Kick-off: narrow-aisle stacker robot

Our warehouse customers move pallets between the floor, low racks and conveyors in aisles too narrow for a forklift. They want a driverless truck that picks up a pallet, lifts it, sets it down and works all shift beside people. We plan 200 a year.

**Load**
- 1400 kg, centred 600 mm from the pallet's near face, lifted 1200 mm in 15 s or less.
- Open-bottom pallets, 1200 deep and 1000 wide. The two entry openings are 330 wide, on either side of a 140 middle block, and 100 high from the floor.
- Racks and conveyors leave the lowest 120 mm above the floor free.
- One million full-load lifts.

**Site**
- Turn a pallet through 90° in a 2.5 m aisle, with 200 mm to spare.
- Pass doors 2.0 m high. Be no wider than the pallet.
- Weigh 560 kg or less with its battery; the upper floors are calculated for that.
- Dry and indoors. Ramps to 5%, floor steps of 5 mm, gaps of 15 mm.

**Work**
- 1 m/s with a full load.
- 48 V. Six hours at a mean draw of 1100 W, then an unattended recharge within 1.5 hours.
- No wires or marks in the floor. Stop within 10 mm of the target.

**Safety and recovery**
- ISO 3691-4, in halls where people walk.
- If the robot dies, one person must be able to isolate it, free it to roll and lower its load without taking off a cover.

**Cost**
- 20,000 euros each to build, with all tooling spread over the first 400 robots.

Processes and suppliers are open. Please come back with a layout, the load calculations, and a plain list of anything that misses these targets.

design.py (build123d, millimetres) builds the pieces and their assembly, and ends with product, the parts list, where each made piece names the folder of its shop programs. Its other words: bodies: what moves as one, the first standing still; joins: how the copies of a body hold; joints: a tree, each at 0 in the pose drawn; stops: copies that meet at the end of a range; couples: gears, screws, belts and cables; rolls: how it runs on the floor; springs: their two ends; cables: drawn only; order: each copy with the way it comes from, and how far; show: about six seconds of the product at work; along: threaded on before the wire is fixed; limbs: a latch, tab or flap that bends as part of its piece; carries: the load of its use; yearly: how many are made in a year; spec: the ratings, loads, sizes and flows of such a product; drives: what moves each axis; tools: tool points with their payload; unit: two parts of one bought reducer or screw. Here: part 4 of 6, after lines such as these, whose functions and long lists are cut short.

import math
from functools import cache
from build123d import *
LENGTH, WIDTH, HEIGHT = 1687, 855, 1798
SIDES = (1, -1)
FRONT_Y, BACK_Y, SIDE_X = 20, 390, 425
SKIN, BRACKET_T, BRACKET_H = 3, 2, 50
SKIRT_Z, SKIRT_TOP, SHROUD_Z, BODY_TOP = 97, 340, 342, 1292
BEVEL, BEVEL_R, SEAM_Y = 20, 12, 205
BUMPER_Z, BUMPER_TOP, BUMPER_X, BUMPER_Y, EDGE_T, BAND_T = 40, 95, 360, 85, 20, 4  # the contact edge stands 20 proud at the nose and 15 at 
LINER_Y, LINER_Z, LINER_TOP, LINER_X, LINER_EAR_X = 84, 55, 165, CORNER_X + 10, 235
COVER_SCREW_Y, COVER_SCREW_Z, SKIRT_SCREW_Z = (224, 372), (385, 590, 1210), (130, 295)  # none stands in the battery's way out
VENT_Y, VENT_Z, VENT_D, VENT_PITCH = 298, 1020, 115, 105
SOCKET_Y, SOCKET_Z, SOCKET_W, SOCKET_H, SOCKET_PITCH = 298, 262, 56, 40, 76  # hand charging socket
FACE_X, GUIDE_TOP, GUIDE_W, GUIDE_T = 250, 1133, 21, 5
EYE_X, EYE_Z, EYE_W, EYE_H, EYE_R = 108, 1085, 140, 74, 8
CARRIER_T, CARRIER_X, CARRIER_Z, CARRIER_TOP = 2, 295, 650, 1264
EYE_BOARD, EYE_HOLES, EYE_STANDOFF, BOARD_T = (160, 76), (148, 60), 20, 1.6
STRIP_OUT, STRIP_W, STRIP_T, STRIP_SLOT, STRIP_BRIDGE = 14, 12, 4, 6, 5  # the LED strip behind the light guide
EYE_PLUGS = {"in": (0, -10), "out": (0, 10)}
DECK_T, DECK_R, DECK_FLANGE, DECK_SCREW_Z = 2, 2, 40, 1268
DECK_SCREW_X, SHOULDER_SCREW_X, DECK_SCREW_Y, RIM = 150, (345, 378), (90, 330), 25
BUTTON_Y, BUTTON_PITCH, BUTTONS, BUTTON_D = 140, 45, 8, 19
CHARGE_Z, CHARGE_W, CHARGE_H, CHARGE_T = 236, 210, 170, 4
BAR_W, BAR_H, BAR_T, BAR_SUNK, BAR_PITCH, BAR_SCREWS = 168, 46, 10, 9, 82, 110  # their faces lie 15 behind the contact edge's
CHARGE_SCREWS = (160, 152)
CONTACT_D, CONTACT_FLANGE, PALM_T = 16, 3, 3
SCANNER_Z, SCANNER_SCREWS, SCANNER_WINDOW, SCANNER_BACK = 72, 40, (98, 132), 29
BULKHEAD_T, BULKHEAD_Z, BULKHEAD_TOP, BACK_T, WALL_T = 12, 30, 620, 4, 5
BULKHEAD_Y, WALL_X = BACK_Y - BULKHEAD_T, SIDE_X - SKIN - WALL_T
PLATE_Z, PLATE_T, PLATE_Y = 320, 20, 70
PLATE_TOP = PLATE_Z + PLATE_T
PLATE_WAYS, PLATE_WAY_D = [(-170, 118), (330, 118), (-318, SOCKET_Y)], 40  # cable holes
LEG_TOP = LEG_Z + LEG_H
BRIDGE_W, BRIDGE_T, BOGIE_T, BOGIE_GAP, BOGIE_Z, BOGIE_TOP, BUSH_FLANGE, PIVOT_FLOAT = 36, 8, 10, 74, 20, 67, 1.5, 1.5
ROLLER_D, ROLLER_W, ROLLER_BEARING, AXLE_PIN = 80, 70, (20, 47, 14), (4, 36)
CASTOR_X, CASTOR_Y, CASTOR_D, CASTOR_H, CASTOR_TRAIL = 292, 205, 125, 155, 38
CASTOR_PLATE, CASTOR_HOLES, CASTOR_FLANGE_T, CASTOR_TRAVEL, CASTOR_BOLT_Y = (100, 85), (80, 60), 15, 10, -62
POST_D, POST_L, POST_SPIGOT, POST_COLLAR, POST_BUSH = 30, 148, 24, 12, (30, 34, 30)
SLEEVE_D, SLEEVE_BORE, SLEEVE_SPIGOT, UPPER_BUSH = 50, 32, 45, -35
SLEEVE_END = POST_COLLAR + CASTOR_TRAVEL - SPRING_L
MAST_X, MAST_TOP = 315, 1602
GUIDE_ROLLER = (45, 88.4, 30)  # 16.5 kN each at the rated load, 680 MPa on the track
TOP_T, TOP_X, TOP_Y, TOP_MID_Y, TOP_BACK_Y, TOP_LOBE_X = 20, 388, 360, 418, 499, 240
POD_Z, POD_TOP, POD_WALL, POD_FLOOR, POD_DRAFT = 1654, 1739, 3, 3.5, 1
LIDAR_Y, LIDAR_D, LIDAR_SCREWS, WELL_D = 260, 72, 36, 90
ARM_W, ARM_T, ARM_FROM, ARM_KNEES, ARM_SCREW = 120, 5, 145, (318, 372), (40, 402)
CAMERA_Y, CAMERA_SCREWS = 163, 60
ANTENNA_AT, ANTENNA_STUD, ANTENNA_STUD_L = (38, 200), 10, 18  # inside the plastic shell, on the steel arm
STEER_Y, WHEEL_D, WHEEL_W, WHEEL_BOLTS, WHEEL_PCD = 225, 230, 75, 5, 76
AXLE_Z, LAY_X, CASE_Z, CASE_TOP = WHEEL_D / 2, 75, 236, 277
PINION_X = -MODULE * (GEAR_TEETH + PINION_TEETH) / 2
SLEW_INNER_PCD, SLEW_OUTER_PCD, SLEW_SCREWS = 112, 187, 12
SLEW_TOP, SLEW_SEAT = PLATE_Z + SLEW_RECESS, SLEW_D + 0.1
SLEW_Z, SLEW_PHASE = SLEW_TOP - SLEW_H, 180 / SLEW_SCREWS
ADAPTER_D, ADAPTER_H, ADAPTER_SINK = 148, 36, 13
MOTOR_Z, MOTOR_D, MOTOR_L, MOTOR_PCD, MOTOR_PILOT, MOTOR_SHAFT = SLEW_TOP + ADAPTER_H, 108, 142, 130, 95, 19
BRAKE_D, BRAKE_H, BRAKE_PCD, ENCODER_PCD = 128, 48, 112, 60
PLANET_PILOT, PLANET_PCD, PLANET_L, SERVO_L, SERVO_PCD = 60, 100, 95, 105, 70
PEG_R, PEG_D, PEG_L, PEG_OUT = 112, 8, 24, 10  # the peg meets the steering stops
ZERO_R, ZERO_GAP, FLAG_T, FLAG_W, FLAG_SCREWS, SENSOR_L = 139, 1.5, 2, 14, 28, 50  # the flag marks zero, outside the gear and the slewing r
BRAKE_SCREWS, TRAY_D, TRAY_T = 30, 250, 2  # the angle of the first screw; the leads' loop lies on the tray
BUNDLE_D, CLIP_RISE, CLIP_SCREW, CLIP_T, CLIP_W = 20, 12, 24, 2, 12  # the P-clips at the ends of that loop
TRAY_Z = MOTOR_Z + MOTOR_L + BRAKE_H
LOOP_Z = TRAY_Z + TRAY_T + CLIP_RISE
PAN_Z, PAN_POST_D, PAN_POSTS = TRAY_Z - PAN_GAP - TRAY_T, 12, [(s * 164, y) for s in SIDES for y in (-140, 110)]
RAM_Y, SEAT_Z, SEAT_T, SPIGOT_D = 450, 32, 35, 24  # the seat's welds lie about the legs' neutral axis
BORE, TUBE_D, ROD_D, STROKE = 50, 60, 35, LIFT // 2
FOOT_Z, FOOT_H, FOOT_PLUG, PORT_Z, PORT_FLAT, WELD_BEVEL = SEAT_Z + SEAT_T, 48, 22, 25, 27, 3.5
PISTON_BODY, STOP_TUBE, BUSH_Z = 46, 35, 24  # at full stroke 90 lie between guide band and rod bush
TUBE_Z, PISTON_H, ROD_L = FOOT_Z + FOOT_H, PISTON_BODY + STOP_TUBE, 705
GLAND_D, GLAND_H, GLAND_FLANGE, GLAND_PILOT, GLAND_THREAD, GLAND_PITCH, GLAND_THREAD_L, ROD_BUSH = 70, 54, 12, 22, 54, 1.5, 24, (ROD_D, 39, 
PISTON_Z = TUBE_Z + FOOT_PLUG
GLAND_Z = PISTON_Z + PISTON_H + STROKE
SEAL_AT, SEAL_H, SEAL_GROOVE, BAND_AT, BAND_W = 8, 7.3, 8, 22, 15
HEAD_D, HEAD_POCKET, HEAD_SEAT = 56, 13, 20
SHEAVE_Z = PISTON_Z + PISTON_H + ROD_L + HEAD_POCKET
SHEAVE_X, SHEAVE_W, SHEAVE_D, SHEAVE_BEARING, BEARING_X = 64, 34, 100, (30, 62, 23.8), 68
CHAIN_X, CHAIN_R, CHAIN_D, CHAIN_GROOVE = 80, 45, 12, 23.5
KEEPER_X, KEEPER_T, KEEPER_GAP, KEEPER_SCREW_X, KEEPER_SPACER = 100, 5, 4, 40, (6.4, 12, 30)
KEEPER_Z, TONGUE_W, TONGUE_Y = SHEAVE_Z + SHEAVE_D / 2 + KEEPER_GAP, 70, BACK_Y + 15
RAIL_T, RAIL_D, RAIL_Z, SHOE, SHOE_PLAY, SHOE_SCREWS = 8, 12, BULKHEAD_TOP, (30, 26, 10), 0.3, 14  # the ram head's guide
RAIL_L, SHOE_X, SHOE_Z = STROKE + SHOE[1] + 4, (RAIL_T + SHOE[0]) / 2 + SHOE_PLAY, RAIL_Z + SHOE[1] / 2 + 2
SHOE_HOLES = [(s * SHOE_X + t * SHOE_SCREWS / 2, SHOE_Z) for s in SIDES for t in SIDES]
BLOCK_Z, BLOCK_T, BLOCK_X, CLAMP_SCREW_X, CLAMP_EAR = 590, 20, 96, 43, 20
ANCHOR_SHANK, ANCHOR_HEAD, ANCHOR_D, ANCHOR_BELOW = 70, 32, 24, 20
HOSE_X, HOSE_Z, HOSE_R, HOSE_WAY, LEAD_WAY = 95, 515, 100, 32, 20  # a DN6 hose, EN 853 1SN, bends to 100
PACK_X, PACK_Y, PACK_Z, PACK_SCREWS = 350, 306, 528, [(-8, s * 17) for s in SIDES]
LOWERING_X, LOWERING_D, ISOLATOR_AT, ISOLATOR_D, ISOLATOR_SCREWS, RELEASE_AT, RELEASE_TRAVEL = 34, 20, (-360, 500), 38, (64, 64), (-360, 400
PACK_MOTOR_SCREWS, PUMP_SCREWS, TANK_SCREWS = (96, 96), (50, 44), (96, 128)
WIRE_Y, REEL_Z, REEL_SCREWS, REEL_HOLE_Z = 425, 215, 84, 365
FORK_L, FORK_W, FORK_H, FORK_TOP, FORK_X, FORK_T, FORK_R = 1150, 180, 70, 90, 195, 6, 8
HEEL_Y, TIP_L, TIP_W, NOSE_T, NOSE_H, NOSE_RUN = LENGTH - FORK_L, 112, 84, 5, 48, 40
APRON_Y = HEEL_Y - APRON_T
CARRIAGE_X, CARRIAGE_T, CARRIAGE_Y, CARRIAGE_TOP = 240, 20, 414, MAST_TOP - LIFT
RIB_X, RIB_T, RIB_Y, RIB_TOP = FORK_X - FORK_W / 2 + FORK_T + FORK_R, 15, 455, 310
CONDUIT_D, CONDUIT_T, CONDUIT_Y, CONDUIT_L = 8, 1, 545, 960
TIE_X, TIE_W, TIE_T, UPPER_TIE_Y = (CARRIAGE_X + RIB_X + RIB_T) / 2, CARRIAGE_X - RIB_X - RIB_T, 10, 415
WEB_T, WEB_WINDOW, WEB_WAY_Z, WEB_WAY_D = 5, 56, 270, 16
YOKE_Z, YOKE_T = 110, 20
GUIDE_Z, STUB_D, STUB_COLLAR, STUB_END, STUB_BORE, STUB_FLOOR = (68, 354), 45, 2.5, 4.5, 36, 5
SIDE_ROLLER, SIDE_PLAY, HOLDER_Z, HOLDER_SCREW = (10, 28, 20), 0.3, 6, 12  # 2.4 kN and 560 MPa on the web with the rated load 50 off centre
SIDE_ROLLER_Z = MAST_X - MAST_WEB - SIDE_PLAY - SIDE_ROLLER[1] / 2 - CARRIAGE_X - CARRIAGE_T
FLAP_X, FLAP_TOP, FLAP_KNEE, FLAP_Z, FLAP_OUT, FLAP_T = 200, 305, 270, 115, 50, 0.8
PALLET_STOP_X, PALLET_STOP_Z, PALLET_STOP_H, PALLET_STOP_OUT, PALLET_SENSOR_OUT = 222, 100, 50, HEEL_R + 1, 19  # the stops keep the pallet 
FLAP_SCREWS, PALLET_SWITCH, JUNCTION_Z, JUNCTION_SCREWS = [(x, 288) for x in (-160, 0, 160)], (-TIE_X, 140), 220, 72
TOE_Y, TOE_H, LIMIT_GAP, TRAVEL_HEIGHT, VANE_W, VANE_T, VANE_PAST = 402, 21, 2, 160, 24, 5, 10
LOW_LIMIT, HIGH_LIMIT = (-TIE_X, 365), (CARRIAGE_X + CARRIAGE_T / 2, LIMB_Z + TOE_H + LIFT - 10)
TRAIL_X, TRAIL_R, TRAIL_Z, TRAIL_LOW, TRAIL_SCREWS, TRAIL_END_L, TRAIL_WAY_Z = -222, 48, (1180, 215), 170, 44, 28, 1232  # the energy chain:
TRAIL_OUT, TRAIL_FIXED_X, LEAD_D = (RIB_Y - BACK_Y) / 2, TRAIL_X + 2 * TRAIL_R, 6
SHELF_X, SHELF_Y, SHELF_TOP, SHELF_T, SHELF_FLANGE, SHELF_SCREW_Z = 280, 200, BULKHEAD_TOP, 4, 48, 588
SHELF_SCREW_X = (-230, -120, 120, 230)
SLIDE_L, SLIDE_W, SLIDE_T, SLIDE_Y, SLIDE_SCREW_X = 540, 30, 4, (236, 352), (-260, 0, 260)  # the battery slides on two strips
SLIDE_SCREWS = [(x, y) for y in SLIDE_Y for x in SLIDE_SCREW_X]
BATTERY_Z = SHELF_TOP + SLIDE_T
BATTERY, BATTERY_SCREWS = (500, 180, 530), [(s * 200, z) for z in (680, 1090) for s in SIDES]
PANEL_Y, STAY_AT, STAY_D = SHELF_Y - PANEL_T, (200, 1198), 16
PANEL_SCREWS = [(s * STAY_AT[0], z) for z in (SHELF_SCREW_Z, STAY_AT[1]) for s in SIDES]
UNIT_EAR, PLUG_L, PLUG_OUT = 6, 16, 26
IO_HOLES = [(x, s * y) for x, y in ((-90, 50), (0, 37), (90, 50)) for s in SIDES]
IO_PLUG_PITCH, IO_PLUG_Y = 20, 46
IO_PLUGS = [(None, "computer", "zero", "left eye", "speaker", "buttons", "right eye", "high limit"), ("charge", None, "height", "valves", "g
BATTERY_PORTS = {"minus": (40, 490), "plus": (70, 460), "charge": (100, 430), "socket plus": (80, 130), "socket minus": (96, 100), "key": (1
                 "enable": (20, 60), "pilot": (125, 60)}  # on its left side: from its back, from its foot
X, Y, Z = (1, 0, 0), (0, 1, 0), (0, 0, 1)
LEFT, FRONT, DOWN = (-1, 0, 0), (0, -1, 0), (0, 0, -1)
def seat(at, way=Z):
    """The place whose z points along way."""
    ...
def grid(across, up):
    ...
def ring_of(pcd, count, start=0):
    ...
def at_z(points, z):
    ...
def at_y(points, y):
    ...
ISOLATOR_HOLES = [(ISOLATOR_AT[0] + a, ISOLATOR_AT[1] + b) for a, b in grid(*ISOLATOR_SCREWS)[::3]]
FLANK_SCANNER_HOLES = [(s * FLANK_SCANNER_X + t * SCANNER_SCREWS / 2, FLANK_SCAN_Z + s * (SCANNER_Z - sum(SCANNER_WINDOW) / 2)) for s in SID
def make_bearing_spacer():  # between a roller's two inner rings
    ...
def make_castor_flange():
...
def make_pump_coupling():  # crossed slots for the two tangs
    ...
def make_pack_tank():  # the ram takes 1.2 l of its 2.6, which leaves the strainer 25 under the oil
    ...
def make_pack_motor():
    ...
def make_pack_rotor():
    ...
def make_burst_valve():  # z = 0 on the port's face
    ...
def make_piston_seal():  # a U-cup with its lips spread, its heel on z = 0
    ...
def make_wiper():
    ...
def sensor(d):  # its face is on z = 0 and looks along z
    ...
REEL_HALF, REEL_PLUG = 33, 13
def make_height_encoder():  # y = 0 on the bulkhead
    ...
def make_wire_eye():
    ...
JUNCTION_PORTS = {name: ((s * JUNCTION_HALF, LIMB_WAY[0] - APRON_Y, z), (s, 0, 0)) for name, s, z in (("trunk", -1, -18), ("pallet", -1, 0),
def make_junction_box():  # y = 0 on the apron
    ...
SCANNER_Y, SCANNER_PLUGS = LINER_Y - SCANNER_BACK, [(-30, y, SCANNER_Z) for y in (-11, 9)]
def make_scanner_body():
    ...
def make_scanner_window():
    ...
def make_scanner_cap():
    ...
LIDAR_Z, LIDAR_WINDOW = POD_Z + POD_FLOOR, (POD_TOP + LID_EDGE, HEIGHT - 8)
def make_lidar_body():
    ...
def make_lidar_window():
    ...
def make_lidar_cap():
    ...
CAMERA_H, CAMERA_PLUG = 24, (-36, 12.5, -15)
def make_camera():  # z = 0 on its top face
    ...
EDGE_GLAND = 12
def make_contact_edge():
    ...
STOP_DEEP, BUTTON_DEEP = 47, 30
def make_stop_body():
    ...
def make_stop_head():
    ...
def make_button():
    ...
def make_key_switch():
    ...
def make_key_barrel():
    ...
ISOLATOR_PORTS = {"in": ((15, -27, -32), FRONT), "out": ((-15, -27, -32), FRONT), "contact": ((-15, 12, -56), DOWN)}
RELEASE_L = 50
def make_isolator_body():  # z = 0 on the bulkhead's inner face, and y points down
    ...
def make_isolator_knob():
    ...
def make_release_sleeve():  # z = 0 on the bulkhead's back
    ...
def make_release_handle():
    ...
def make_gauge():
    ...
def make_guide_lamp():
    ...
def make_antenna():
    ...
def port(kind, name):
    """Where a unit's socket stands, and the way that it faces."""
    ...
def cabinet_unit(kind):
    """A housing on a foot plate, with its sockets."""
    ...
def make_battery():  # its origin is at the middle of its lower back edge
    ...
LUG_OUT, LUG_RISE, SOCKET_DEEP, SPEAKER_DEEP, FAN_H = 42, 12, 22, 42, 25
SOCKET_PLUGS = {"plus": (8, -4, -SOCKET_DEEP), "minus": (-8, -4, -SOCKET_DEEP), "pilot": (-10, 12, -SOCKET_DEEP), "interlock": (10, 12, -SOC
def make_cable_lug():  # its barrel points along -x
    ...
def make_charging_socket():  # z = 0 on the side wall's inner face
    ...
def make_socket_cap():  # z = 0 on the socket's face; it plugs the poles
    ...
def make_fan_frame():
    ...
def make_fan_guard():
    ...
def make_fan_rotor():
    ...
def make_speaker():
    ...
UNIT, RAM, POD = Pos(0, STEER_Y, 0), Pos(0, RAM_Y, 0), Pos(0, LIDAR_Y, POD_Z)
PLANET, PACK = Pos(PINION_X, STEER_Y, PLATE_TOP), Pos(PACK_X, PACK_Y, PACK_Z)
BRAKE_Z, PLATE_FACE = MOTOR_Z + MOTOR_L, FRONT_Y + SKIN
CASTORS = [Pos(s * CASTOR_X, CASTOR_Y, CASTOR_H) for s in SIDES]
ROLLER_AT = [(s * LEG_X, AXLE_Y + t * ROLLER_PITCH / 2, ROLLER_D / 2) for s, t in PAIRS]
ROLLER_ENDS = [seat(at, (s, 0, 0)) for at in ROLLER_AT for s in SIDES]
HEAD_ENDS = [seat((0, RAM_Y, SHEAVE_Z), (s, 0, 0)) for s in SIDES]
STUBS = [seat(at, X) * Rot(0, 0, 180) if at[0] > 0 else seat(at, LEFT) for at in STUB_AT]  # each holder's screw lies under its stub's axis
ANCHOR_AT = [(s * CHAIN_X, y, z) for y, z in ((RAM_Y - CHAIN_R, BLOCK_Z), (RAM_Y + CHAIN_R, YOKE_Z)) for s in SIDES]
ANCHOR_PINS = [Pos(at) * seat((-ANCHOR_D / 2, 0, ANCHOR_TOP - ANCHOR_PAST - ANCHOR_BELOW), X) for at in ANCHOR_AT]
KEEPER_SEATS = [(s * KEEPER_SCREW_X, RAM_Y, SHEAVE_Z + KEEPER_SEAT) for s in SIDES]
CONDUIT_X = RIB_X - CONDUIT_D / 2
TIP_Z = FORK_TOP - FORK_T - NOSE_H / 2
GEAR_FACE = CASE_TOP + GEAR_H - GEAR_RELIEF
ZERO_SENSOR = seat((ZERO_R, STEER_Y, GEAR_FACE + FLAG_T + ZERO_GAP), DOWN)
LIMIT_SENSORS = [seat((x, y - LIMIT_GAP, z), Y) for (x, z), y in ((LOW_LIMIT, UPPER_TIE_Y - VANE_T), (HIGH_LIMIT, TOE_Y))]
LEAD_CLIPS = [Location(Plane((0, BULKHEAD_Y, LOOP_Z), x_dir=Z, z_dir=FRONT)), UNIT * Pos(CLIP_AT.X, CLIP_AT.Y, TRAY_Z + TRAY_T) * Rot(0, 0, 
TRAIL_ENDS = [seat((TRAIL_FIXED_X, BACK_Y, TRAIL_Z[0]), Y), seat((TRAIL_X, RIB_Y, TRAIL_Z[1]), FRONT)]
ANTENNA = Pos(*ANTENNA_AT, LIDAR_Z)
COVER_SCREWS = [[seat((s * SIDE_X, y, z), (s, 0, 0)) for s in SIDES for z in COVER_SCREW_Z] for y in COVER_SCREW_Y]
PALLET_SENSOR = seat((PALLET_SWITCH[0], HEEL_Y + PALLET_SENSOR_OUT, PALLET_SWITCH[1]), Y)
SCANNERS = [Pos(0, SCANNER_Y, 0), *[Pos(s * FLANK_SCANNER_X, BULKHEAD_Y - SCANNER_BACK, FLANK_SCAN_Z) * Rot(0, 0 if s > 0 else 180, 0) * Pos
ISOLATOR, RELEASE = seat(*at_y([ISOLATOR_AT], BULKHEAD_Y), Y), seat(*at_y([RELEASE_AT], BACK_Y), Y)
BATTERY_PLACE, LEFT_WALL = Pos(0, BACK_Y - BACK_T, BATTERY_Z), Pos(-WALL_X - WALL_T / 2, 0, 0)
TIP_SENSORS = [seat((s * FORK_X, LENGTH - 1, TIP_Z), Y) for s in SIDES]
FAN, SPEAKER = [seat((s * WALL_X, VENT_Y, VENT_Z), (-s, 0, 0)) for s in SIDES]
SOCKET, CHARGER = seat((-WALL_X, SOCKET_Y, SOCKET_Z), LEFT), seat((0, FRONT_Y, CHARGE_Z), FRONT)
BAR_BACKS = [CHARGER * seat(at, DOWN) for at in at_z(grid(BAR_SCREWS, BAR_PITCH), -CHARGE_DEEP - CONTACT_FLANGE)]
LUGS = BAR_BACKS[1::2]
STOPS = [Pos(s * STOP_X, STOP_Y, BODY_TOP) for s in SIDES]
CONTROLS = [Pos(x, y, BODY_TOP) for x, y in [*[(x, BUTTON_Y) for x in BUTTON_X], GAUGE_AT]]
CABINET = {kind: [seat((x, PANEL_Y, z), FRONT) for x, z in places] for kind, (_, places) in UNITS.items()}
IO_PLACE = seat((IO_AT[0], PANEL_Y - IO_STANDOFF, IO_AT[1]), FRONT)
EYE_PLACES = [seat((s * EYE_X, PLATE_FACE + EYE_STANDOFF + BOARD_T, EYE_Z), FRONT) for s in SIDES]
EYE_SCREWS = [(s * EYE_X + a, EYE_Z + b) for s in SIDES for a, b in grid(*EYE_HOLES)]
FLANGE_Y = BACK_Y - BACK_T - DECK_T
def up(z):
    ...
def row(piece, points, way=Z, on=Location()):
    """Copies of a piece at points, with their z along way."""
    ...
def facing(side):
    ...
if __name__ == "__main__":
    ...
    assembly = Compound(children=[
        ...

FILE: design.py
        *[end * up(ROLLER_BEARING[2] - ROLLER_W / 2) * make_bearing_spacer() for end in ROLLER_ENDS[::2]],  # Bearing spacer
        *row(make_roller_hub(), ROLLER_AT, X),  # Roller hub
        *row(make_roller_tyre(), ROLLER_AT, X),  # Roller tyre
        *[end * up(ROLLER_W / 2 - ROLLER_BEARING[2]) * inner_ring(ROLLER_BEARING) for end in ROLLER_ENDS],  # Roller bearing inner
        *[end * up(ROLLER_W / 2 - ROLLER_BEARING[2]) * outer_ring(ROLLER_BEARING) for end in ROLLER_ENDS],  # Roller bearing outer
        *[end * up(ROLLER_W / 2) * ring(20.1, 28, (BOGIE_GAP - ROLLER_W) / 2) for end in ROLLER_ENDS],  # Roller spacer
        *[Pos(s * CASTOR_X, CASTOR_Y, PLATE_Z + z) * ring(*POST_BUSH) for s in SIDES for z in (SLEEVE_END, UPPER_BUSH)],  # Castor bush
        *[at * make_castor_flange() for at in CASTORS],  # Castor flange
        *[at * up(CASTOR_FLANGE_T) * make_castor_post() for at in CASTORS],  # Castor post
        *[at * up(CASTOR_FLANGE_T) * make_castor_spring() for at in CASTORS],  # Castor spring
        *row(cap_screw(10, 180), [(s * CASTOR_X, CASTOR_Y + CASTOR_BOLT_Y, PLATE_TOP) for s in SIDES]),  # Castor bolt
        *[at * Pos(0, CASTOR_BOLT_Y, CASTOR_FLANGE_T) * nut(10, 16, 5) for at in CASTORS],  # Castor lock nut
        *[at * make_castor_plate() for at in CASTORS],  # Castor plate
        *[at * make_castor_fork() for at in CASTORS],  # Castor fork
        *[at * seat(CASTOR_AXLE, X) * make_castor_wheel() for at in CASTORS],  # Castor wheel
        *[copy for at in CASTORS for copy in row(cap_screw(8, 16), at_z(grid(*CASTOR_HOLES), -4), DOWN, at)],  # Castor screw

        UNIT * make_gearbox_case(),  # Gearbox case-1
        UNIT * ON_AXLE * make_wheel_shaft(),  # Wheel shaft-1
        UNIT * Pos(LAY_X, 0, 0) * make_lay_shaft(),  # Lay shaft-1
        UNIT * make_input_pinion(),  # Input pinion-1
        *[UNIT * seat((x, 0, AXLE_Z), (s, 0, 0)) * make_taper_cone() for x, s in WHEEL_BEARINGS],  # Wheel bearing cone
        *[UNIT * seat((x, 0, AXLE_Z), (s, 0, 0)) * make_taper_cup() for x, s in WHEEL_BEARINGS],  # Wheel bearing cup
        UNIT * ON_AXLE * up(4) * make_lip_seal(),  # Wheel seal-1
        UNIT * ON_AXLE * make_wheel_centre(),  # Wheel centre-1
        UNIT * ON_AXLE * make_drive_tyre(),  # Drive tyre-1
        *row(cap_screw(10, 20), at_z(ring_of(WHEEL_PCD, WHEEL_BOLTS), HUB_X - 10), DOWN, UNIT * ON_AXLE),  # Wheel screw
        UNIT * up(CASE_TOP) * make_steering_gear(),  # Steering gear-1
        UNIT * Pos(PEG_R, 0, GEAR_FACE + PEG_OUT - PEG_L) * dowel(PEG_D, PEG_L),  # Steering peg-1
        UNIT * Pos(PEG_R, 0, GEAR_FACE) * make_zero_flag(),  # Zero flag-1
        *row(sunk_screw(3, 8), [(PEG_R, s * FLAG_SCREWS / 2, GEAR_FACE + FLAG_T) for s in SIDES], on=UNIT),  # Flag screw
        UNIT * up(SLEW_Z) * make_slewing_inner_ring(),  # Slewing inner ring-1
        UNIT * up(SLEW_Z) * make_slewing_outer_ring(),  # Slewing outer ring-1
        UNIT * up(SLEW_TOP) * make_motor_adapter(),  # Motor adapter-1
        *row(cap_screw(8, 80), at_z(ring_of(SLEW_INNER_PCD, SLEW_SCREWS), MOTOR_Z - ADAPTER_SINK), on=UNIT),  # Adapter screw
        *row(cap_screw(8, 35), at_z(ring_of(SLEW_OUTER_PCD, SLEW_SCREWS, SLEW_PHASE), PLATE_TOP), on=UNIT),  # Slewing screw
        UNIT * up(MOTOR_Z) * make_traction_housing(),  # Traction motor housing-1
        UNIT * up(MOTOR_Z) * make_traction_stator(),  # Traction stator-1
        UNIT * up(MOTOR_Z) * make_traction_rotor(),  # Traction rotor-1
        *row(cap_screw(8, 25), at_z(ring_of(MOTOR_PCD, 4, 45), MOTOR_Z + 12), on=UNIT),  # Motor screw
        UNIT * up(BRAKE_Z) * make_brake_body(),  # Brake body-1
        UNIT * up(BRAKE_Z) * make_brake_disc(),  # Brake disc-1
        UNIT * up(PAN_Z) * Rot(0, 180, 0) * make_lead_pan(),  # Lead pan-1
        *row(button_screw(5, 12), at_z(PAN_POSTS, PAN_Z + TRAY_T), on=UNIT),  # Pan screw
        RELEASE * make_release_sleeve(),  # Release sleeve-1
        RELEASE * make_release_handle(),  # Release handle-1
        seat(*at_y([RELEASE_AT], BULKHEAD_Y), FRONT) * nut(12, 18, 6),  # Release nut-1
        UNIT * up(TRAY_Z) * make_lead_tray(),  # Lead tray-1
        *[at * make_lead_clip() for at in LEAD_CLIPS],  # Lead clip
        LEAD_CLIPS[0] * Pos(-CLIP_SCREW, 0, CLIP_T) * cap_screw(6, 16),  # Clip screw-1
        *[UNIT * Pos(x, y, TRAY_Z + TRAY_T + CLIP_T * (k == 1)) * cap_screw(6, 65) for k, (x, y) in enumerate(ring_of(BRAKE_PCD, 3, BRAKE_SCREWS))],  # Brake screw
        UNIT * up(TRAY_Z) * make_wheel_encoder(),  # Wheel encoder-1
        *row(cap_screw(3, 8), at_z(ring_of(ENCODER_PCD, 2, 90), TRAY_Z + 3), on=UNIT),  # Encoder screw
        PLANET * make_planetary_case(),  # Planetary case-1
        PLANET * make_planetary_output(),  # Planetary output-1
        PLANET * make_planetary_sun(),  # Planetary sun-1
        *row(cap_screw(6, 20), at_z(ring_of(PLANET_PCD, 4, 45), 10), on=PLANET),  # Planetary screw
        PLANET * up(PLANET_L) * make_steering_stator(),  # Steering stator-1
        PLANET * up(PLANET_L) * make_steering_rotor(),  # Steering rotor-1
        *row(cap_screw(5, 16), at_z(ring_of(SERVO_PCD, 4, 45), PLANET_L + 8), on=PLANET),  # Servo screw
        Pos(PINION_X, STEER_Y, PINION_Z) * make_steering_pinion(),  # Steering pinion-1
        Pos(PINION_X, STEER_Y, PINION_Z - 1.5) * ring(6.4, 25, 1.5),  # Pinion washer-1
        seat((PINION_X, STEER_Y, PINION_Z - 1.5), DOWN) * cap_screw(6, 16),  # Pinion screw-1
        ZERO_SENSOR * sensor(12),  # Zero sensor-1
        Pos(ZERO_R, STEER_Y, PLATE_TOP) * nut(12, 18, 6),  # Zero sensor nut-1

        RAM * up(FOOT_Z) * make_cylinder_foot(),  # Cylinder foot-1
        RAM * up(TUBE_Z) * make_cylinder_tube(),  # Cylinder tube-1
        RAM * up(GLAND_Z) * make_cylinder_gland(),  # Cylinder gland-1
        RAM * up(GLAND_Z + BUSH_Z) * ring(ROD_D + 0.06, *ROD_BUSH[1:]),  # Rod bush-1
        RAM * up(GLAND_Z + GLAND_H + GLAND_FLANGE - 7) * make_wiper(),  # Wiper-1
        RAM * up(PISTON_Z) * make_piston(),  # Piston-1
        seat((0, RAM_Y, PISTON_Z + SEAL_AT + (SEAL_GROOVE + SEAL_H) / 2), DOWN) * make_piston_seal(),  # Piston seal-1
        RAM * up(PISTON_Z + BAND_AT + 0.1) * ring(BORE - 3, BORE - 0.06, BAND_W - 0.2),  # Guide band-1
        RAM * up(PISTON_Z + PISTON_H) * make_cylinder_rod(),  # Cylinder rod-1
        seat((PORT_FLAT, RAM_Y, FOOT_Z + PORT_Z), X) * make_burst_valve(),  # Burst valve-1
        RAM * up(BLOCK_Z) * make_cylinder_clamp(),  # Cylinder clamp-1
        *row(cap_screw(8, 35), [(s * CLAMP_SCREW_X, RAM_Y + CLAMP_EAR, BLOCK_Z + BLOCK_T / 2) for s in SIDES], Y),  # Clamp screw
        HEAD_ENDS[0] * make_crosshead(),  # Crosshead-1
        RAM * up(SHEAVE_Z + HEAD_SEAT) * cap_screw(10, 50),  # Crosshead screw-1
        *[end * up(SHEAVE_X) * make_sheave() for end in HEAD_ENDS],  # Sheave
        *[end * up(BEARING_X) * inner_ring(SHEAVE_BEARING) for end in HEAD_ENDS],  # Sheave bearing inner
        *[end * up(BEARING_X) * outer_ring(SHEAVE_BEARING) for end in HEAD_ENDS],  # Sheave bearing outer
        *[end * up(BEARING_X + SHEAVE_BEARING[2]) * circlip(28.6, 3.5, 1.5) for end in HEAD_ENDS],  # Crosshead circlip
        *[end * up(BEARING_X + SHEAVE_BEARING[2]) * circlip(65, -5.5, 2) for end in HEAD_ENDS],  # Sheave circlip
        *row(ring(*KEEPER_SPACER), KEEPER_SEATS),  # Keeper spacer
        RAM * up(KEEPER_Z + KEEPER_T) * make_chain_keeper(),  # Chain keeper-1
        *row(make_ram_shoe(), [(s * SHOE_X, TONGUE_Y, SHOE_Z) for s in SIDES], FRONT),  # Ram shoe
        *row(sunk_screw(4, 16), at_y(SHOE_HOLES, TONGUE_Y - SHOE[2]), FRONT),  # Shoe screw
        *row(cap_screw(6, 45), KEEPER_SEATS, on=up(KEEPER_SPACER[2] + KEEPER_T)),  # Keeper screw
        *[Pos(at) * up(-ANCHOR_BELOW) * make_chain_anchor() for at in ANCHOR_AT],  # Chain anchor
        *[Pos(at) * up(-2.5) * ring(13, 24, 2.5) for at in ANCHOR_AT],  # Anchor washer
        *[Pos(at) * up(-13.3) * nut(12, 18, 10.8) for at in ANCHOR_AT],  # Anchor nut
        *[Pos(at) * up(BLOCK_T) * nut(12, 18, 6) for at in ANCHOR_AT],  # Anchor lock nut
        *[at * make_anchor_pin() for at in ANCHOR_PINS],  # Anchor pin
        *[at * up(ANCHOR_D + 1) * make_split_pin() for at in ANCHOR_PINS],  # Split pin
        PACK * make_pack_manifold(),  # Pack manifold-1
        PACK * make_pack_pump(),  # Pack pump-1
        PACK * make_pump_shaft(),  # Pump shaft-1
        PACK * make_pump_coupling(),  # Pump coupling-1
        PACK * make_pack_tank(),  # Pack tank-1
        PACK * make_pack_motor(),  # Pack motor-1
        PACK * make_pack_rotor(),  # Pack rotor-1
        *row(cap_screw(6, 20), at_z(grid(*PACK_MOTOR_SCREWS), 40), on=PACK),  # Pack motor screw
        *row(cap_screw(6, 80), at_z(grid(*PUMP_SCREWS)[::3], -95), DOWN, PACK),  # Pump screw
        *row(cap_screw(5, 70), at_z(grid(*TANK_SCREWS), 30), on=PACK),  # Tank screw
        *row(cap_screw(10, 30), [(PACK_X + x, BACK_Y, PACK_Z + z) for x, z in PACK_SCREWS], Y),  # Pack screw
        Pos(TIE_X, BACK_Y, REEL_Z) * make_height_encoder(),  # Height encoder-1
        *row(button_screw(5, 12), [(TIE_X + s * REEL_SCREWS / 2, BACK_Y + 4, REEL_Z) for s in SIDES], Y),  # Height encoder screw
        *[at * sensor(12) for at in LIMIT_SENSORS],  # Limit sensor
        *row(nut(12, 18, 6), at_y([LOW_LIMIT], BULKHEAD_Y) + at_y([HIGH_LIMIT], BACK_Y - BACK_T), FRONT),  # Limit sensor nut

        *[Pos(s * FORK_X, HEEL_Y, FORK_TOP) * make_fork() for s in SIDES],  # Fork
        *[Pos(s * FORK_X, HEEL_Y, FORK_TOP - FORK_T) * make_fork_nose() for s in SIDES],  # Fork nose
        *row(make_fork_conduit(), [(s * CONDUIT_X, CONDUIT_Y, TIP_Z) for s in SIDES], Y),  # Fork conduit
        *[Pos(s * (CARRIAGE_X + CARRIAGE_T / 2), 0, 0) * make_carriage_side() for s in SIDES],  # Carriage side
        *[Pos(s * (RIB_X + RIB_T / 2), 0, 0) * make_carriage_rib() for s in SIDES],  # Carriage rib
        *[Pos(s * TIE_X, RIB_Y + WEB_T / 2, 0) * facing(s) * make_carriage_web() for s in SIDES],  # Carriage web
        *[Pos(s * TIE_X, HEEL_Y, LEG_TOP) * make_lower_tie() for s in SIDES],  # Lower tie
        *[Pos(s * TIE_X, APRON_Y, RIB_TOP - TIE_T) * make_upper_tie() for s in SIDES],  # Upper tie
        Pos(0, APRON_Y, YOKE_Z) * make_yoke(),  # Yoke-1
        Pos(0, APRON_Y, 0) * make_apron(),  # Apron-1
        Pos(LOW_LIMIT[0], UPPER_TIE_Y, LOW_LIMIT[1] - TRAVEL_HEIGHT) * make_height_vane(),  # Height vane-1
        *[Pos(s * PALLET_STOP_X, HEEL_Y, PALLET_STOP_Z) * make_pallet_stop() for s in SIDES],  # Pallet stop
        *[at * make_roller_stub() for at in STUBS],  # Roller stub
        *[at * up(STUB_COLLAR) * inner_ring(GUIDE_ROLLER) for at in STUBS],  # Guide roller inner
        *[at * up(STUB_COLLAR) * outer_ring(GUIDE_ROLLER) for at in STUBS],  # Guide roller outer
        *[at * up(STUB_COLLAR + GUIDE_ROLLER[2]) * circlip(42.5, 4.7, 1.75) for at in STUBS],  # Stub circlip
        *[at * make_side_roller_holder() for at in STUBS],  # Side roller holder
        *[at * seat((-SIDE_ROLLER[2] / 2, 0, SIDE_ROLLER_Z), X) * ring(SIDE_ROLLER[0] + 0.1, *SIDE_ROLLER[1:]) for at in STUBS],  # Side roller
        *[at * seat((0, 0, HOLDER_Z - 25), DOWN) * set_screw(8, 25) for at in STUBS],  # Adjusting screw
        *[at * seat((0, HOLDER_SCREW, -CARRIAGE_T), DOWN) * sunk_screw(5, 35) for at in STUBS],  # Holder screw
        seat((TRAIL_X, RIB_Y + WEB_T, WEB_WAY_Z), FRONT) * grommet(WEB_WAY_D, WEB_T),  # Carriage grommet-1
        *[at * make_energy_chain_end() for at in TRAIL_ENDS],  # Energy chain end
        *[at * Pos(0, s * TRAIL_SCREWS / 2, 4) * cap_screw(4, 8) for at in TRAIL_ENDS for s in SIDES],  # Energy chain screw
        Pos(0, HEEL_Y, 0) * make_pallet_flap(),  # Pallet flap-1
        *row(button_screw(5, 12), at_y(FLAP_SCREWS, HEEL_Y + FLAP_T), Y),  # Flap screw
        PALLET_SENSOR * sensor(18),  # Pallet sensor-1
        seat((PALLET_SWITCH[0], APRON_Y, PALLET_SWITCH[1]), FRONT) * nut(18, 24, 4),  # Pallet sensor nut-1
        *[at * sensor(12) for at in TIP_SENSORS],  # Fork photocell
        *row(nut(12, 18, 6), [(s * FORK_X, LENGTH - NOSE_T, TIP_Z) for s in SIDES], FRONT),  # Photocell nut
        Pos(0, APRON_Y, JUNCTION_Z) * make_junction_box(),  # Junction box-1
        *row(cap_screw(4, 10), [(0, APRON_Y - 4, JUNCTION_Z + s * JUNCTION_SCREWS / 2) for s in SIDES], FRONT),  # Junction screw
        seat((TIE_X, WIRE_Y, RIB_TOP - TIE_T), DOWN) * make_wire_eye(),  # Wire eye-1

        Pos(0, BULKHEAD_Y, SHELF_TOP) * make_battery_shelf(),  # Battery shelf-1
        *row(clinch_nut(6), at_y(PANEL_SCREWS[:2], SHELF_Y + SHELF_T), Y),  # Shelf nut
        *row(cap_screw(8, 16), [(x, BULKHEAD_Y - SHELF_T, SHELF_SCREW_Z) for x in SHELF_SCREW_X], FRONT),  # Shelf screw
        *[Pos(0, y, SHELF_TOP) * make_slide_strip() for y in SLIDE_Y],  # Slide strip
        *row(sunk_screw(4, 8), at_z(SLIDE_SCREWS, BATTERY_Z)),  # Strip screw
        BATTERY_PLACE * make_battery(),  # Battery-1
        ISOLATOR * make_isolator_body(),  # Isolator body-1
        ISOLATOR * make_isolator_knob(),  # Isolator knob-1
        *row(button_screw(5, 12), at_y(ISOLATOR_HOLES, BULKHEAD_Y - 4), FRONT),  # Isolator screw
        *row(cap_screw(8, 16), at_y(BATTERY_SCREWS, BACK_Y), Y),  # Battery screw
        Pos(0, PANEL_Y, 0) * make_cooling_plate(),  # Cooling plate-1
        *row(make_plate_stay(), at_y(PANEL_SCREWS[2:], SHELF_Y), Y),  # Plate stay
        *row(cap_screw(6, 16), at_y(PANEL_SCREWS[2:], BACK_Y), Y),  # Stay screw
        *row(cap_screw(6, 16), at_y(PANEL_SCREWS, PANEL_Y), FRONT),  # Plate screw
        CABINET["drive"][0] * cabinet_unit("drive"),  # Traction drive-1
        CABINET["pump"][0] * cabinet_unit("pump"),  # Pump drive-1
        CABINET["servo"][0] * cabinet_unit("servo"),  # Steering drive-1
        CABINET["contactor"][0] * cabinet_unit("contactor"),  # Contactor-1
        CABINET["charger"][0] * cabinet_unit("charger"),  # Charging contactor-1
        CABINET["fuses"][0] * cabinet_unit("fuses"),  # Fuse block-1
        CABINET["converter"][0] * cabinet_unit("converter"),  # Converter-1
        CABINET["computer"][0] * cabinet_unit("computer"),  # Computer-1
        CABINET["safety"][0] * cabinet_unit("safety"),  # Safety controller-1
        CABINET["radio"][0] * cabinet_unit("radio"),  # Radio-1
        *row(cap_screw(4, 10), at_y(UNIT_SCREWS, PANEL_Y - 4), FRONT),  # Unit screw
        *row(make_board_standoff(), at_y(IO_SCREWS, PANEL_Y), FRONT),  # Board standoff
        IO_PLACE * make_io_board(),  # IO board-1
        *row(cap_screw(3, 8), at_z(IO_HOLES, BOARD_T), on=IO_PLACE),  # Board screw
        FAN * make_fan_frame(),  # Fan frame-1
        FAN * make_fan_rotor(),  # Fan rotor-1
        SPEAKER * make_speaker(),  # Speaker-1
        FAN * up(FAN_H) * make_fan_guard(),  # Fan guard-1
        *row(cap_screw(4, 30), at_z(grid(VENT_PITCH, VENT_PITCH), FAN_H + 1), on=FAN),  # Fan screw
        *row(cap_screw(4, 8), at_z(grid(VENT_PITCH, VENT_PITCH), 4), on=SPEAKER),  # Speaker screw
        *[at * make_scanner_body() for at in SCANNERS],  # Scanner body
        *[at * make_scanner_window() for at in SCANNERS],  # Scanner window
        *[at * make_scanner_cap() for at in SCANNERS],  # Scanner cap

        *row(cap_screw(5, 20), at_y(FLANK_SCANNER_HOLES, BACK_Y), Y),  # Flank scanner screw
        *row(button_screw(5, 12), [(s * SCANNER_SCREWS / 2, LINER_Y + BAND_T, SCANNER_Z) for s in SIDES], Y),  # Scanner screw
        up(BUMPER_Z) * make_contact_edge(),  # Contact edge-1

        Location() * make_skirt(),  # Skirt-1
        *[seat((s * SIDE_X, y, z), (s, 0, 0)) * sunk_screw(4, 8) for s in SIDES for y in COVER_SCREW_Y for z in SKIRT_SCREW_Z],  # Skirt screw
        *row(clinch_nut(5), at_z(grid(*CHARGE_SCREWS), -SKIN), DOWN, CHARGER),  # Block nut
        CHARGER * make_charging_block(),  # Charging block-1
        *row(sunk_screw(5, 12), at_z(grid(*CHARGE_SCREWS), CHARGE_T), on=CHARGER),  # Block screw
        *[CHARGER * Pos(0, s * BAR_PITCH / 2, CHARGE_T - BAR_SUNK) * make_charging_bar() for s in SIDES],  # Charging bar
        *[at * Rot(180, 0, 0) * up(CONTACT_FLANGE) * make_contact_bush() for at in BAR_BACKS],  # Contact bush
        *row(sunk_screw(8, 35), at_z(grid(BAR_SCREWS, BAR_PITCH), CHARGE_T - BAR_SUNK + BAR_T), on=CHARGER),  # Bar screw
        *[at * make_cable_lug() for at in LUGS],  # Cable lug
        *[at * up(PALM_T) * ring(8.4, 16, 1.6) for at in LUGS],  # Lug washer
        *[at * up((PALM_T + 1.6) * (k % 2)) * nut(8, 13, 6.8) for k, at in enumerate(BAR_BACKS)],  # Bar nut
        SOCKET * make_charging_socket(),  # Charging socket-1
        *row(sunk_screw(4, 12), [(s * SOCKET_PITCH / 2, 0, WALL_T) for s in SIDES], on=SOCKET),  # Socket screw
        SOCKET * up(WALL_T) * make_socket_cap(),  # Socket cap-1
        Location() * make_shroud(),  # Shroud-1
        *[up(z) * Rot(0, 0 if s > 0 else 180, 0) * make_shroud_bracket() for s in SIDES for z in COVER_SCREW_Z],  # Shroud bracket
        *[seat((s * (WALL_X - BRACKET_T), COVER_SCREW_Y[0], z), (-s, 0, 0)) * clinch_nut(4) for s in SIDES for z in COVER_SCREW_Z],  # Bracket nut
        *[Pos(s * SIDE_X, (BACK_Y + SEAM_Y + 1) / 2, 0) * facing(s) * make_side_panel() for s in SIDES],  # Side panel
        LEFT_WALL * make_battery_door(),  # Battery door-1
        *[at * sunk_screw(4, 12) for at in COVER_SCREWS[0]],  # Cover screw
        *[at * sunk_screw(4, 8) for at in COVER_SCREWS[1]],  # Panel screw
        Pos(0, PLATE_FACE, 0) * make_face_carrier(),  # Face carrier-1
        Pos(0, PLATE_FACE, 0) * make_face_pane(),  # Face pane-1
        Pos(0, PLATE_FACE, 0) * make_light_guide(),  # Light guide-1
        *[Pos(s * EYE_X, PLATE_FACE, EYE_Z) * make_eye() for s in SIDES],  # Eye
        *row(ring(3, 4.2, EYE_STANDOFF), at_y(EYE_SCREWS, PLATE_FACE), Y),  # Eye standoff
        *[at * make_eye_board() for at in EYE_PLACES],  # Eye board
        *row(cap_screw(3, 8), at_y(EYE_SCREWS, PLATE_FACE + EYE_STANDOFF + BOARD_T), Y),  # Eye screw
        Pos(0, PLATE_FACE + CARRIER_T, 0) * make_guide_lamp(),  # Guide lamp-1
        up(BODY_TOP) * make_deck(),  # Deck-1
        up(BODY_TOP) * make_right_shoulder(),  # Right shoulder-1
        up(BODY_TOP) * make_left_shoulder(),  # Left shoulder-1
        *row(clinch_nut(5), [(s * DECK_SCREW_X, FLANGE_Y, DECK_SCREW_Z) for s in SIDES], FRONT),  # Deck nut
        *row(clinch_nut(5), [(s * x, FLANGE_Y, DECK_SCREW_Z) for s in SIDES for x in SHOULDER_SCREW_X], FRONT),  # Shoulder nut
        *[seat((s * (FACE_X + DECK_T), y, DECK_SCREW_Z), (s, 0, 0)) * clinch_nut(5) for s in SIDES for y in DECK_SCREW_Y],  # Flange nut
        *[seat((s * (FACE_X - DECK_T), y, DECK_SCREW_Z), (-s, 0, 0)) * button_screw(5, 12) for s in SIDES for y in DECK_SCREW_Y],  # Flange screw
        *row(button_screw(5, 12), [(s * x, BACK_Y, DECK_SCREW_Z) for s in SIDES for x in SHOULDER_SCREW_X], Y),  # Shoulder screw
        *[at * make_button() for at in CONTROLS[:-2]],  # Button
        CONTROLS[-2] * make_key_switch(),  # Key switch-1
        CONTROLS[-2] * make_key_barrel(),  # Key barrel-1
        CONTROLS[-1] * make_gauge(),  # Battery gauge-1
        *[at * up(-DECK_T - 3) * nut(BUTTON_D, 22, 3) for at in CONTROLS],  # Panel nut
        *[at * make_stop_body() for at in STOPS],  # Stop body
        *[at * make_stop_head() for at in STOPS],  # Stop head
        *[at * up(-DECK_T - 5) * nut(22, 27, 5) for at in STOPS],  # Stop nut

        POD * make_pod_arm(),  # Pod arm-1
        *row(cap_screw(6, 16), [(s * ARM_SCREW[0], ARM_SCREW[1], MAST_TOP + TOP_T + ARM_T) for s in SIDES]),  # Arm screw
        POD * make_pod_shell(),  # Pod shell-1
        POD * up(POD_H) * make_pod_lid(),  # Pod lid-1
        *row(make_insert(), at_z(LID_SCREWS, POD_RIM), DOWN, POD),  # Lid insert
        *row(cap_screw(4, 10), at_z(LID_SCREWS, POD_RIM - POD_WALL), DOWN, POD),  # Lid screw
        Pos(0, LIDAR_Y, LIDAR_Z) * make_lidar_body(),  # Lidar body-1
        Pos(0, LIDAR_Y, LIDAR_WINDOW[0]) * make_lidar_window(),  # Lidar window-1
        Pos(0, LIDAR_Y, LIDAR_WINDOW[1]) * make_lidar_cap(),  # Lidar cap-1
        *row(cap_screw(5, 16), at_z(grid(LIDAR_SCREWS, LIDAR_SCREWS), -ARM_T), DOWN, POD),  # Lidar screw
        Pos(0, CAMERA_Y, POD_Z - ARM_T) * make_camera(),  # Camera-1
        *row(cap_screw(4, 16), [(s * CAMERA_SCREWS / 2, CAMERA_Y, LIDAR_Z) for s in SIDES]),  # Camera screw
        ANTENNA * make_antenna(),  # Antenna-1
        seat((*ANTENNA_AT, POD_Z - ARM_T), DOWN) * nut(ANTENNA_STUD, 16, 5),  # Antenna nut-1
    ])


# ---- Chains, hose and cables

PLUS, MINUS, MOTOR, BUS, SIGNAL, SAFE = "red rubber", "black rubber", "#e07820 plastic", "#5a3c8c plastic", "#6a6c6e plastic", "#e6c619 plastic"


def end(on, at, way=Z, out=PLUG_L):
    """Where a cable leaves a plug; z is the way that it leaves."""
    return on * seat(at, way) * up(out)


def unit(kind, name):
    return end(CABINET[kind][0], *port(kind, name))


def isolator(name):
    return end(ISOLATOR, *ISOLATOR_PORTS[name])


def io_plug(name):
    """Where a connector stands on the input and output board."""
    return next(((line.index(name) - (len(line) - 1) / 2) * IO_PLUG_PITCH, s * IO_PLUG_Y) for line, s in zip(IO_PLUGS, SIDES) if name in line)


def io(name):
    return end(IO_PLACE, (*io_plug(name), BOARD_T), out=0)


def eye(k, name):
    return end(EYE_PLACES[k], (*EYE_PLUGS[name], 0), DOWN, 0)


def battery(name):
    back, high = BATTERY_PORTS[name]
    return end(BATTERY_PLACE, (-BATTERY[0] / 2, -back, high), LEFT)


def tail(place):
    return end(place, (0, 0, 0), DOWN, SENSOR_L + 8)


def control(k, across=0):
    return end(CONTROLS[k], (across, 0, 0), DOWN, BUTTON_DEEP)


def junction(name):
    return end(Pos(0, APRON_Y, JUNCTION_Z), *JUNCTION_PORTS[name])


def point(body, at, way):
    return [body, [round(v, 2) for v in at], [round(v, 3) for v in way]]


def run(d, start, moves, to, body="frame", bend=None):
    """Straight runs with bends of over three diameters: "y90 x" goes to y = 90, then to the end's x; "y90,z" goes aslant."""
    corners, bend, goal = [start.position], bend or 3 * d + 1, list(to.position)
    for move in moves.split():
        at = list(corners[-1])
        for word in move.split(","):
            axis = "xyz".index(word[0])
            at[axis] = float(word[1:]) if word[1:] else goal[axis]
        corners.append(Vector(at))
    points = []
    for k, (a, b) in enumerate(zip(corners, corners[1:])):
        way = (b - a).normalized()
        for at in (a + way * bend * (k > 0), b - way * bend * (k < len(corners) - 2)):
            if not points or (at - Vector(points[-1][1])).length > 0.5:
                points.append(point(body, at, way))
    return points


def cable(d, finish, *points):
    return {"d": d, "finish": finish, "through": list(points)}


def lead(d, finish, start, moves, to, body="frame", bend=None):
    return cable(d, finish, *run(d, start, moves, to, body, bend))


def over_sheave(x):
    return [point("ram", (x, RAM_Y - CHAIN_R * math.cos(a), SHEAVE_Z + CHAIN_R * math.sin(a)), (0, math.sin(a), math.cos(a))) for a in (0, math.pi / 2, math.pi)]


def to_steering(d, finish, start, moves, beside, last, to, bends=(None, None)):
    """From the clip on the bulkhead it winds 1.2 times round the steering axis to the clip on the tray, like a clock spring: 820 of free
    length, which only bends, between radii of 75 and 165, on the tray and in the pan, as the steering turns. beside: its place in the bundle, outward and up."""
    out, rise = beside
    far, near, turn = BULKHEAD_Y - CLIP_RISE - STEER_Y, CLIP_AT.length, math.atan2(CLIP_AT.Y, CLIP_AT.X) + 1.5 * math.pi
    loop = []
    for k in range(1, LOOP_POINTS - 1):
        part = k / LOOP_POINTS
        radius, angle, fall = far + out + (near - far) * part, math.pi / 2 + turn * part, (near - far) / turn
        radial = Vector(math.cos(angle), math.sin(angle))
        loop.append(point("frame" if part < 0.5 else "steering", radial * radius + Vector(0, STEER_Y, LOOP_Z + rise), (Vector(Z).cross(radial) * radius + radial * fall).normalized()))
    held, turning = Pos(-CLIP_W / 2, STEER_Y + far + out, LOOP_Z + rise), UNIT * Pos(CLIP_AT.X - out, CLIP_AT.Y + CLIP_W / 2, LOOP_Z + rise)
    return cable(d, finish, *run(d, start, moves, held, bend=bends[0]), *loop, *run(d, turning, last, to, "steering", bends[1]))


def trailing():
    """The energy chain, from its fixed end to its moving one; its loop rises half as fast as the carriage, as the ram does."""
    y, half = BACK_Y + TRAIL_OUT, TRAIL_END_L / 2
    loop = [point("ram", (TRAIL_X + TRAIL_R * (1 + math.cos(a)), y, TRAIL_LOW - TRAIL_R * math.sin(a)), (-math.sin(a), 0, -math.cos(a))) for a in (0, math.pi / 2, math.pi)]
    return [point("frame", (TRAIL_FIXED_X, y, TRAIL_Z[0] - half), DOWN), *loop, point("lift", (TRAIL_X, y, TRAIL_Z[1] - half), Z)]


CHAIN_END = ANCHOR_TOP - ANCHOR_BELOW
LOOP_POINTS, TRAIL_TOPS = 10, [at * Pos(0, 0, TRAIL_OUT) for at in TRAIL_ENDS]
HOSE_END = Pos(HOSE_X, RAM_Y, FOOT_Z + PORT_Z + FERRULE_L + 15)
SERVO_PLACE = PLANET * up(PLANET_L)
LAMP_LEADS = [seat((s * (FACE_X + STRIP_OUT - 2), PLATE_FACE + CARRIER_T + STRIP_T, GUIDE_TOP - 20), Y) for s in SIDES]
LUG_LEADS = [end(at, (0, 0, LUG_RISE), LEFT, LUG_OUT) for at in LUGS]

# Rails
#   48 V   battery, 138 Ah, 160 A fuse inside; 35 mm2 to the main contactor and on to the fuse block: 80 A traction and 100 A pump on 16 mm2, 20 A steering on 2.5 mm2;
#          the return runs through the isolator, whose small contact has the battery's board switch the converter's feed off too; the frame carries no current
#   48 V   charging: 138 A from the brass bars through both poles of the charging contactor, or 70 A from the hand socket, both on 35 mm2. The socket is dead until the
#          charger's own 12 V on the pilot lead wakes the battery's board and that switches it on, so a flat battery charges with key and isolator off
#   24 V   10 A from the converter, which the key switch starts through the battery's board; 8 A at most go through the IO board and its fuses, one of 4 A and three of 3 A
#   5 V    0.5 A on the IO board; the drives feed their own encoders
# Loads and inputs, each with its driver and its cable
#   traction motor, 33 A, 66 A peak    traction drive, 100 A peak    "drive" motor, 3 x 6 mm2
#   wheel brake, 24 V 1 A              safety controller             "brake": it switches both leads, and no drive feeds the coil
#   wheel encoder                      traction drive                "drive" feedback; both channels are wired through to the safety controller's "speed"
#   steering motor, 11 A, 22 A peak    steering drive, 36 A peak     "servo" motor, 3 x 2.5 mm2; its encoder on "servo" feedback, wired through to "angle"
#   pump motor, 55 A, 110 A peak       pump drive, 150 A peak        "pump" motor, three cores of 10 mm2 in a sleeve
#   holding and lowering valves        IO board, 0.8 A each          "valves", fed through the safety controller; the lowering coil's current is pulsed and measured
#   stop buttons, edge, reset button   safety controller             "left stop", "right stop", "edge", "reset"
#   three scanners                     safety controller             "scanner", "left scanner", "right scanner": supply, two OSSD, and two pairs that choose the field
#   main contactor, 24 V 0.5 A         safety controller             "coil"; "mirror" reports a welded contact, which bars the reset
#   charging contactor, 24 V 0.5 A     safety controller, IO board   "charge coil" switches its plus and "charge" its minus; "charge mirror" reports either pole welded
#   torque off in all three drives     safety controller             "sto", two channels, looped from drive to drive
#   low limit sensor, socket's plug    safety controller             "low limit", "interlock"
#   pallet sensor, through the energy chain and the junction box
#   fan, speaker                       IO board                      "fan", "speaker"
#   eyes and light guide               IO board                      "left eye", "right eye"
#   zero, high limit, height sensors   IO board                      "zero", "high limit", "height"
#   buttons, gauge                     IO board                      "buttons", in a chain on one input, each with its own resistor; "gauge"
#   lidar, camera, radio, scanner data computer                      Ethernet with power; CAN joins computer, IO board, safety controller, drives and battery
# Stops, ISO 3691-4
#   A stop button, the edge or overspeed takes the torque off, drops the brake and the valves, and opens both contactors, until the reset button is pressed.
#   Speed and steering angle choose the scanners' fields. Nose first and up to travel height, laden or not, the truck runs at full speed. The limit is 0.3 m/s forks
#   first, above travel height, or steered past 30 degrees, and 0.1 m/s with the nose's field cut back for docking, from which the truck stops within the edge's overtravel.
#   Along the flanks the edge is flush with the body, and the flank scanners guard in its place: on the side that the body swings to, the field covers the
#   stopping distance and 100 more, 200 at 0.3 m/s, and is never cut back or muted.
#   The charging contactor closes only at a standstill with the torque off. The torque stays off until its mirror contact shows both poles open, and while a plug
#   is in the hand socket. The brake's hand release holds only while it is pulled, and at each start the drive tries the brake with half its torque.
# The fixed leads are tied to adhesive saddles, which aren't drawn
CABLES = [
    # leaf chains LH0844, 44 kN at break for 7.3 kN each; they are pinned in the anchors' slots, and drawn round and to the anchors' tops
    *[cable(CHAIN_D, "blackened steel", point("frame", (s * CHAIN_X, RAM_Y - CHAIN_R, BLOCK_Z + CHAIN_END), Z), *over_sheave(s * CHAIN_X), point("lift", (s * CHAIN_X, RAM_Y + CHAIN_R, YOKE_Z + CHAIN_END), DOWN)) for s in SIDES],
    # pressure hose DN6, 225 bar; draw wire
    lead(14, MINUS, end(PACK, PACK_PORT, LEFT, FERRULE_L), "x y z", HOSE_END, bend=HOSE_R),
    cable(1, "stainless steel", point("frame", (TIE_X, WIRE_Y, REEL_Z + REEL_HALF + 10), Z), point("lift", (TIE_X, WIRE_Y, RIB_TOP - TIE_T - 14), Z)),
    # 48 V
    lead(11, PLUS, battery("plus"), "x-300 y100 z1155 x z1050 y z", unit("contactor", "in")),
    lead(11, MINUS, battery("minus"), "x z", isolator("in")),
    lead(11, MINUS, isolator("out"), "z590 y z1185 x z", unit("fuses", "minus")),
    lead(4, SIGNAL, isolator("contact"), "y250 x-310 z560 y z x", battery("enable")),
    lead(11, PLUS, unit("contactor", "out"), "z845 x y100 z1015 y z", unit("fuses", "plus")),
    lead(11, PLUS, battery("charge"), "x-305 y x z", unit("charger", "plus in")),
    lead(11, MINUS, unit("fuses", "charge"), "z1015 y44 x y z", unit("charger", "minus in")),
    lead(11, PLUS, unit("charger", "plus out"), "z845 y z x", LUG_LEADS[0]),
    lead(11, MINUS, unit("charger", "minus out"), "z845 y z x", LUG_LEADS[1]),
    lead(11, PLUS, battery("socket plus"), "x-322 z x", end(SOCKET, SOCKET_PLUGS["plus"], DOWN)),
    lead(11, MINUS, battery("socket minus"), "x-322 z x", end(SOCKET, SOCKET_PLUGS["minus"], DOWN)),
    lead(4, SIGNAL, end(SOCKET, SOCKET_PLUGS["pilot"], DOWN), "x-311 z420 y z x", battery("pilot")),
    lead(8, PLUS, unit("fuses", "traction plus"), "z", unit("drive", "plus")),
    lead(8, MINUS, unit("fuses", "traction minus"), "z", unit("drive", "minus")),
    lead(8, PLUS, unit("fuses", "pump plus"), "z835 x z", unit("pump", "plus")),
    lead(8, MINUS, unit("fuses", "pump minus"), "z860 x z", unit("pump", "minus")),
    lead(8, MINUS, unit("fuses", "steering"), "z860 y115 x y z", unit("servo", "supply")),
    lead(6, MINUS, battery("logic"), "x-295 y190 x y110 z y", unit("converter", "in")),
    lead(4, SIGNAL, battery("key"), "x-285 y200 z1220 x y z", control(-2)),
    # motors, brake and encoders
    to_steering(13, MOTOR, unit("drive", "motor"), "z600 y280 x200 y,z x", (0, -3.2), "y z", end(UNIT * up(MOTOR_Z), MOTOR_PLUG)),
    to_steering(6, SIGNAL, unit("drive", "feedback"), "z590 y262 x214 y,z x", (-3.1, 6), "y x", end(UNIT * up(TRAY_Z), ENCODER_PLUG, LEFT)),
    to_steering(6, SAFE, unit("safety", "brake"), "y70 z592 x60 y248 x224 y,z x", (3.1, 6), "y210 x-65,y z x", end(UNIT * up(BRAKE_Z), BRAKE_LEAD, LEFT)),
    to_steering(4, MINUS, end(RELEASE, (0, 0, 0), DOWN, RELEASE_L), "y266 x202,y,z440 z x", (7.6, 2), "y211 x-72,y,z x", end(UNIT * up(BRAKE_Z), BRAKE_RELEASE, LEFT), (60, 36)),  # PTFE-lined Bowden cable, bent to ten diameters and no less
    lead(14, MOTOR, unit("pump", "motor"), "z595 x y80 z y", end(PACK, PUMP_PLUG, FRONT)),
    lead(8, MOTOR, unit("servo", "motor"), "z560 y x-250 z x", end(SERVO_PLACE, SERVO_PLUGS["motor"], LEFT)),
    lead(6, SIGNAL, unit("servo", "feedback"), "z605 y100 x-192 z x y", end(SERVO_PLACE, SERVO_PLUGS["feedback"], FRONT)),
    # CAN and Ethernet
    lead(6, BUS, unit("computer", "can"), "y90 x-150 z x y", unit("servo", "can in")),
    lead(6, BUS, unit("servo", "can out"), "y100 x y", unit("drive", "can in")),
    lead(6, BUS, unit("drive", "can out"), "y100 x y", unit("pump", "can in")),
    lead(6, BUS, unit("pump", "can out"), "y100 z y190 x-295 y x", battery("data")),
    lead(6, BUS, unit("computer", "board"), "y90 z x y", io("computer")),
    lead(6, BUS, unit("computer", "radio"), "y100 x-195 y60 z1065 x z y", unit("radio", "data")),
    lead(6, BUS, end(SCANNERS[0], SCANNER_PLUGS[1], LEFT), "x-140 y105 z275 y60 x-222 z x y", unit("computer", "scanner")),
    lead(6, SIGNAL, end(Pos(0, LIDAR_Y, LIDAR_Z), (0, 0, 0), DOWN), "z1597 y366 x-324 y415 z1190 y90 z x y", unit("computer", "lidar")),
    lead(6, SIGNAL, end(Pos(0, CAMERA_Y, POD_Z - ARM_T), CAMERA_PLUG, Y), "y300 z1597 y358 x-333 y415 z1190 y80 z x y", unit("computer", "camera")),
    lead(5, MINUS, end(ANTENNA, (0, 0, 0), DOWN, ANTENNA_STUD_L), "z1585 y350 x-328.5 y407 z1196 y100 x z y", unit("radio", "antenna")),  # coaxial
    # stop circuit
    lead(5, SAFE, end(STOPS[0], (0, 0, 0), DOWN, STOP_DEEP), "z y90 x y", unit("safety", "right stop")),
    lead(4, SAFE, control(0), "z1225 y85 x z y", unit("safety", "reset")),
    lead(4, SAFE, unit("safety", "mirror"), "y90 z x y", unit("contactor", "mirror")),
    lead(5, SAFE, unit("safety", "sto"), "y90 x235 z x y", unit("pump", "sto in")),
    lead(5, SAFE, unit("pump", "sto out"), "y100 x y", unit("drive", "sto in")),
    lead(5, SAFE, unit("drive", "sto out"), "y100 x y", unit("servo", "sto in")),
    lead(5, SAFE, unit("drive", "encoder out"), "y70 z x y", unit("safety", "speed")),
    lead(5, SAFE, unit("servo", "encoder out"), "y80 z970 x z y", unit("safety", "angle")),
    lead(4, SAFE, tail(LIMIT_SENSORS[0]), "y310 x-265 y75 z x y", unit("safety", "low limit")),
    lead(4, SAFE, end(SOCKET, SOCKET_PLUGS["interlock"], DOWN), "x-311 z380 x-280 y66 z1240 x z y", unit("safety", "interlock")),
    lead(5, SAFE, end(STOPS[1], (0, 0, 0), DOWN, STOP_DEEP), "z1204 y180 x y90 z y", unit("safety", "left stop")),
    lead(6, SAFE, end(SCANNERS[0], SCANNER_PLUGS[0], LEFT), "x-161 y120 z420 x-215 z740 y80 z950 x z y", unit("safety", "scanner")),
    lead(6, SAFE, end(SCANNERS[1], SCANNER_PLUGS[0], LEFT), "x300 z290 x338 y118 z500 x295 z880 y80 z x y", unit("safety", "right scanner")),
    lead(6, SAFE, end(SCANNERS[2], SCANNER_PLUGS[0], LEFT), "x-290 z245 x-340 y127 x-176 z385 x-275 z905 y50 x z y", unit("safety", "left scanner")),
    lead(4, SAFE, seat((PLATE_WAYS[0][0], EDGE_T + EDGE_GLAND, SCANNER_Z), Y), "y120 z400 x-228 z685 y90 x z y", unit("safety", "edge")),
    lead(4, SAFE, unit("safety", "coil"), "y90 x z y", unit("contactor", "coil")),
    lead(4, SAFE, unit("safety", "charge coil"), "y62 z x y", unit("charger", "coil plus")),
    lead(4, SAFE, unit("safety", "charge mirror"), "y72 z x y", unit("charger", "mirror")),
    lead(6, SAFE, unit("safety", "board"), "y80 z x y", io("safety")),
    # 24 V inputs and outputs
    lead(6, MINUS, unit("converter", "out"), "y100 z x y", io("supply")),
    lead(4, SIGNAL, io("charge"), "y80 x z y", unit("charger", "coil minus")),
    lead(6, SIGNAL, io("valves"), "y135 x40 z660 x z y", end(PACK, VALVE_PLUG, FRONT)),
    lead(4, SIGNAL, io("zero"), "y115 z910 x215 z450 y x z", tail(ZERO_SENSOR)),
    lead(4, SIGNAL, io("high limit"), "y165 z x y", tail(LIMIT_SENSORS[1])),
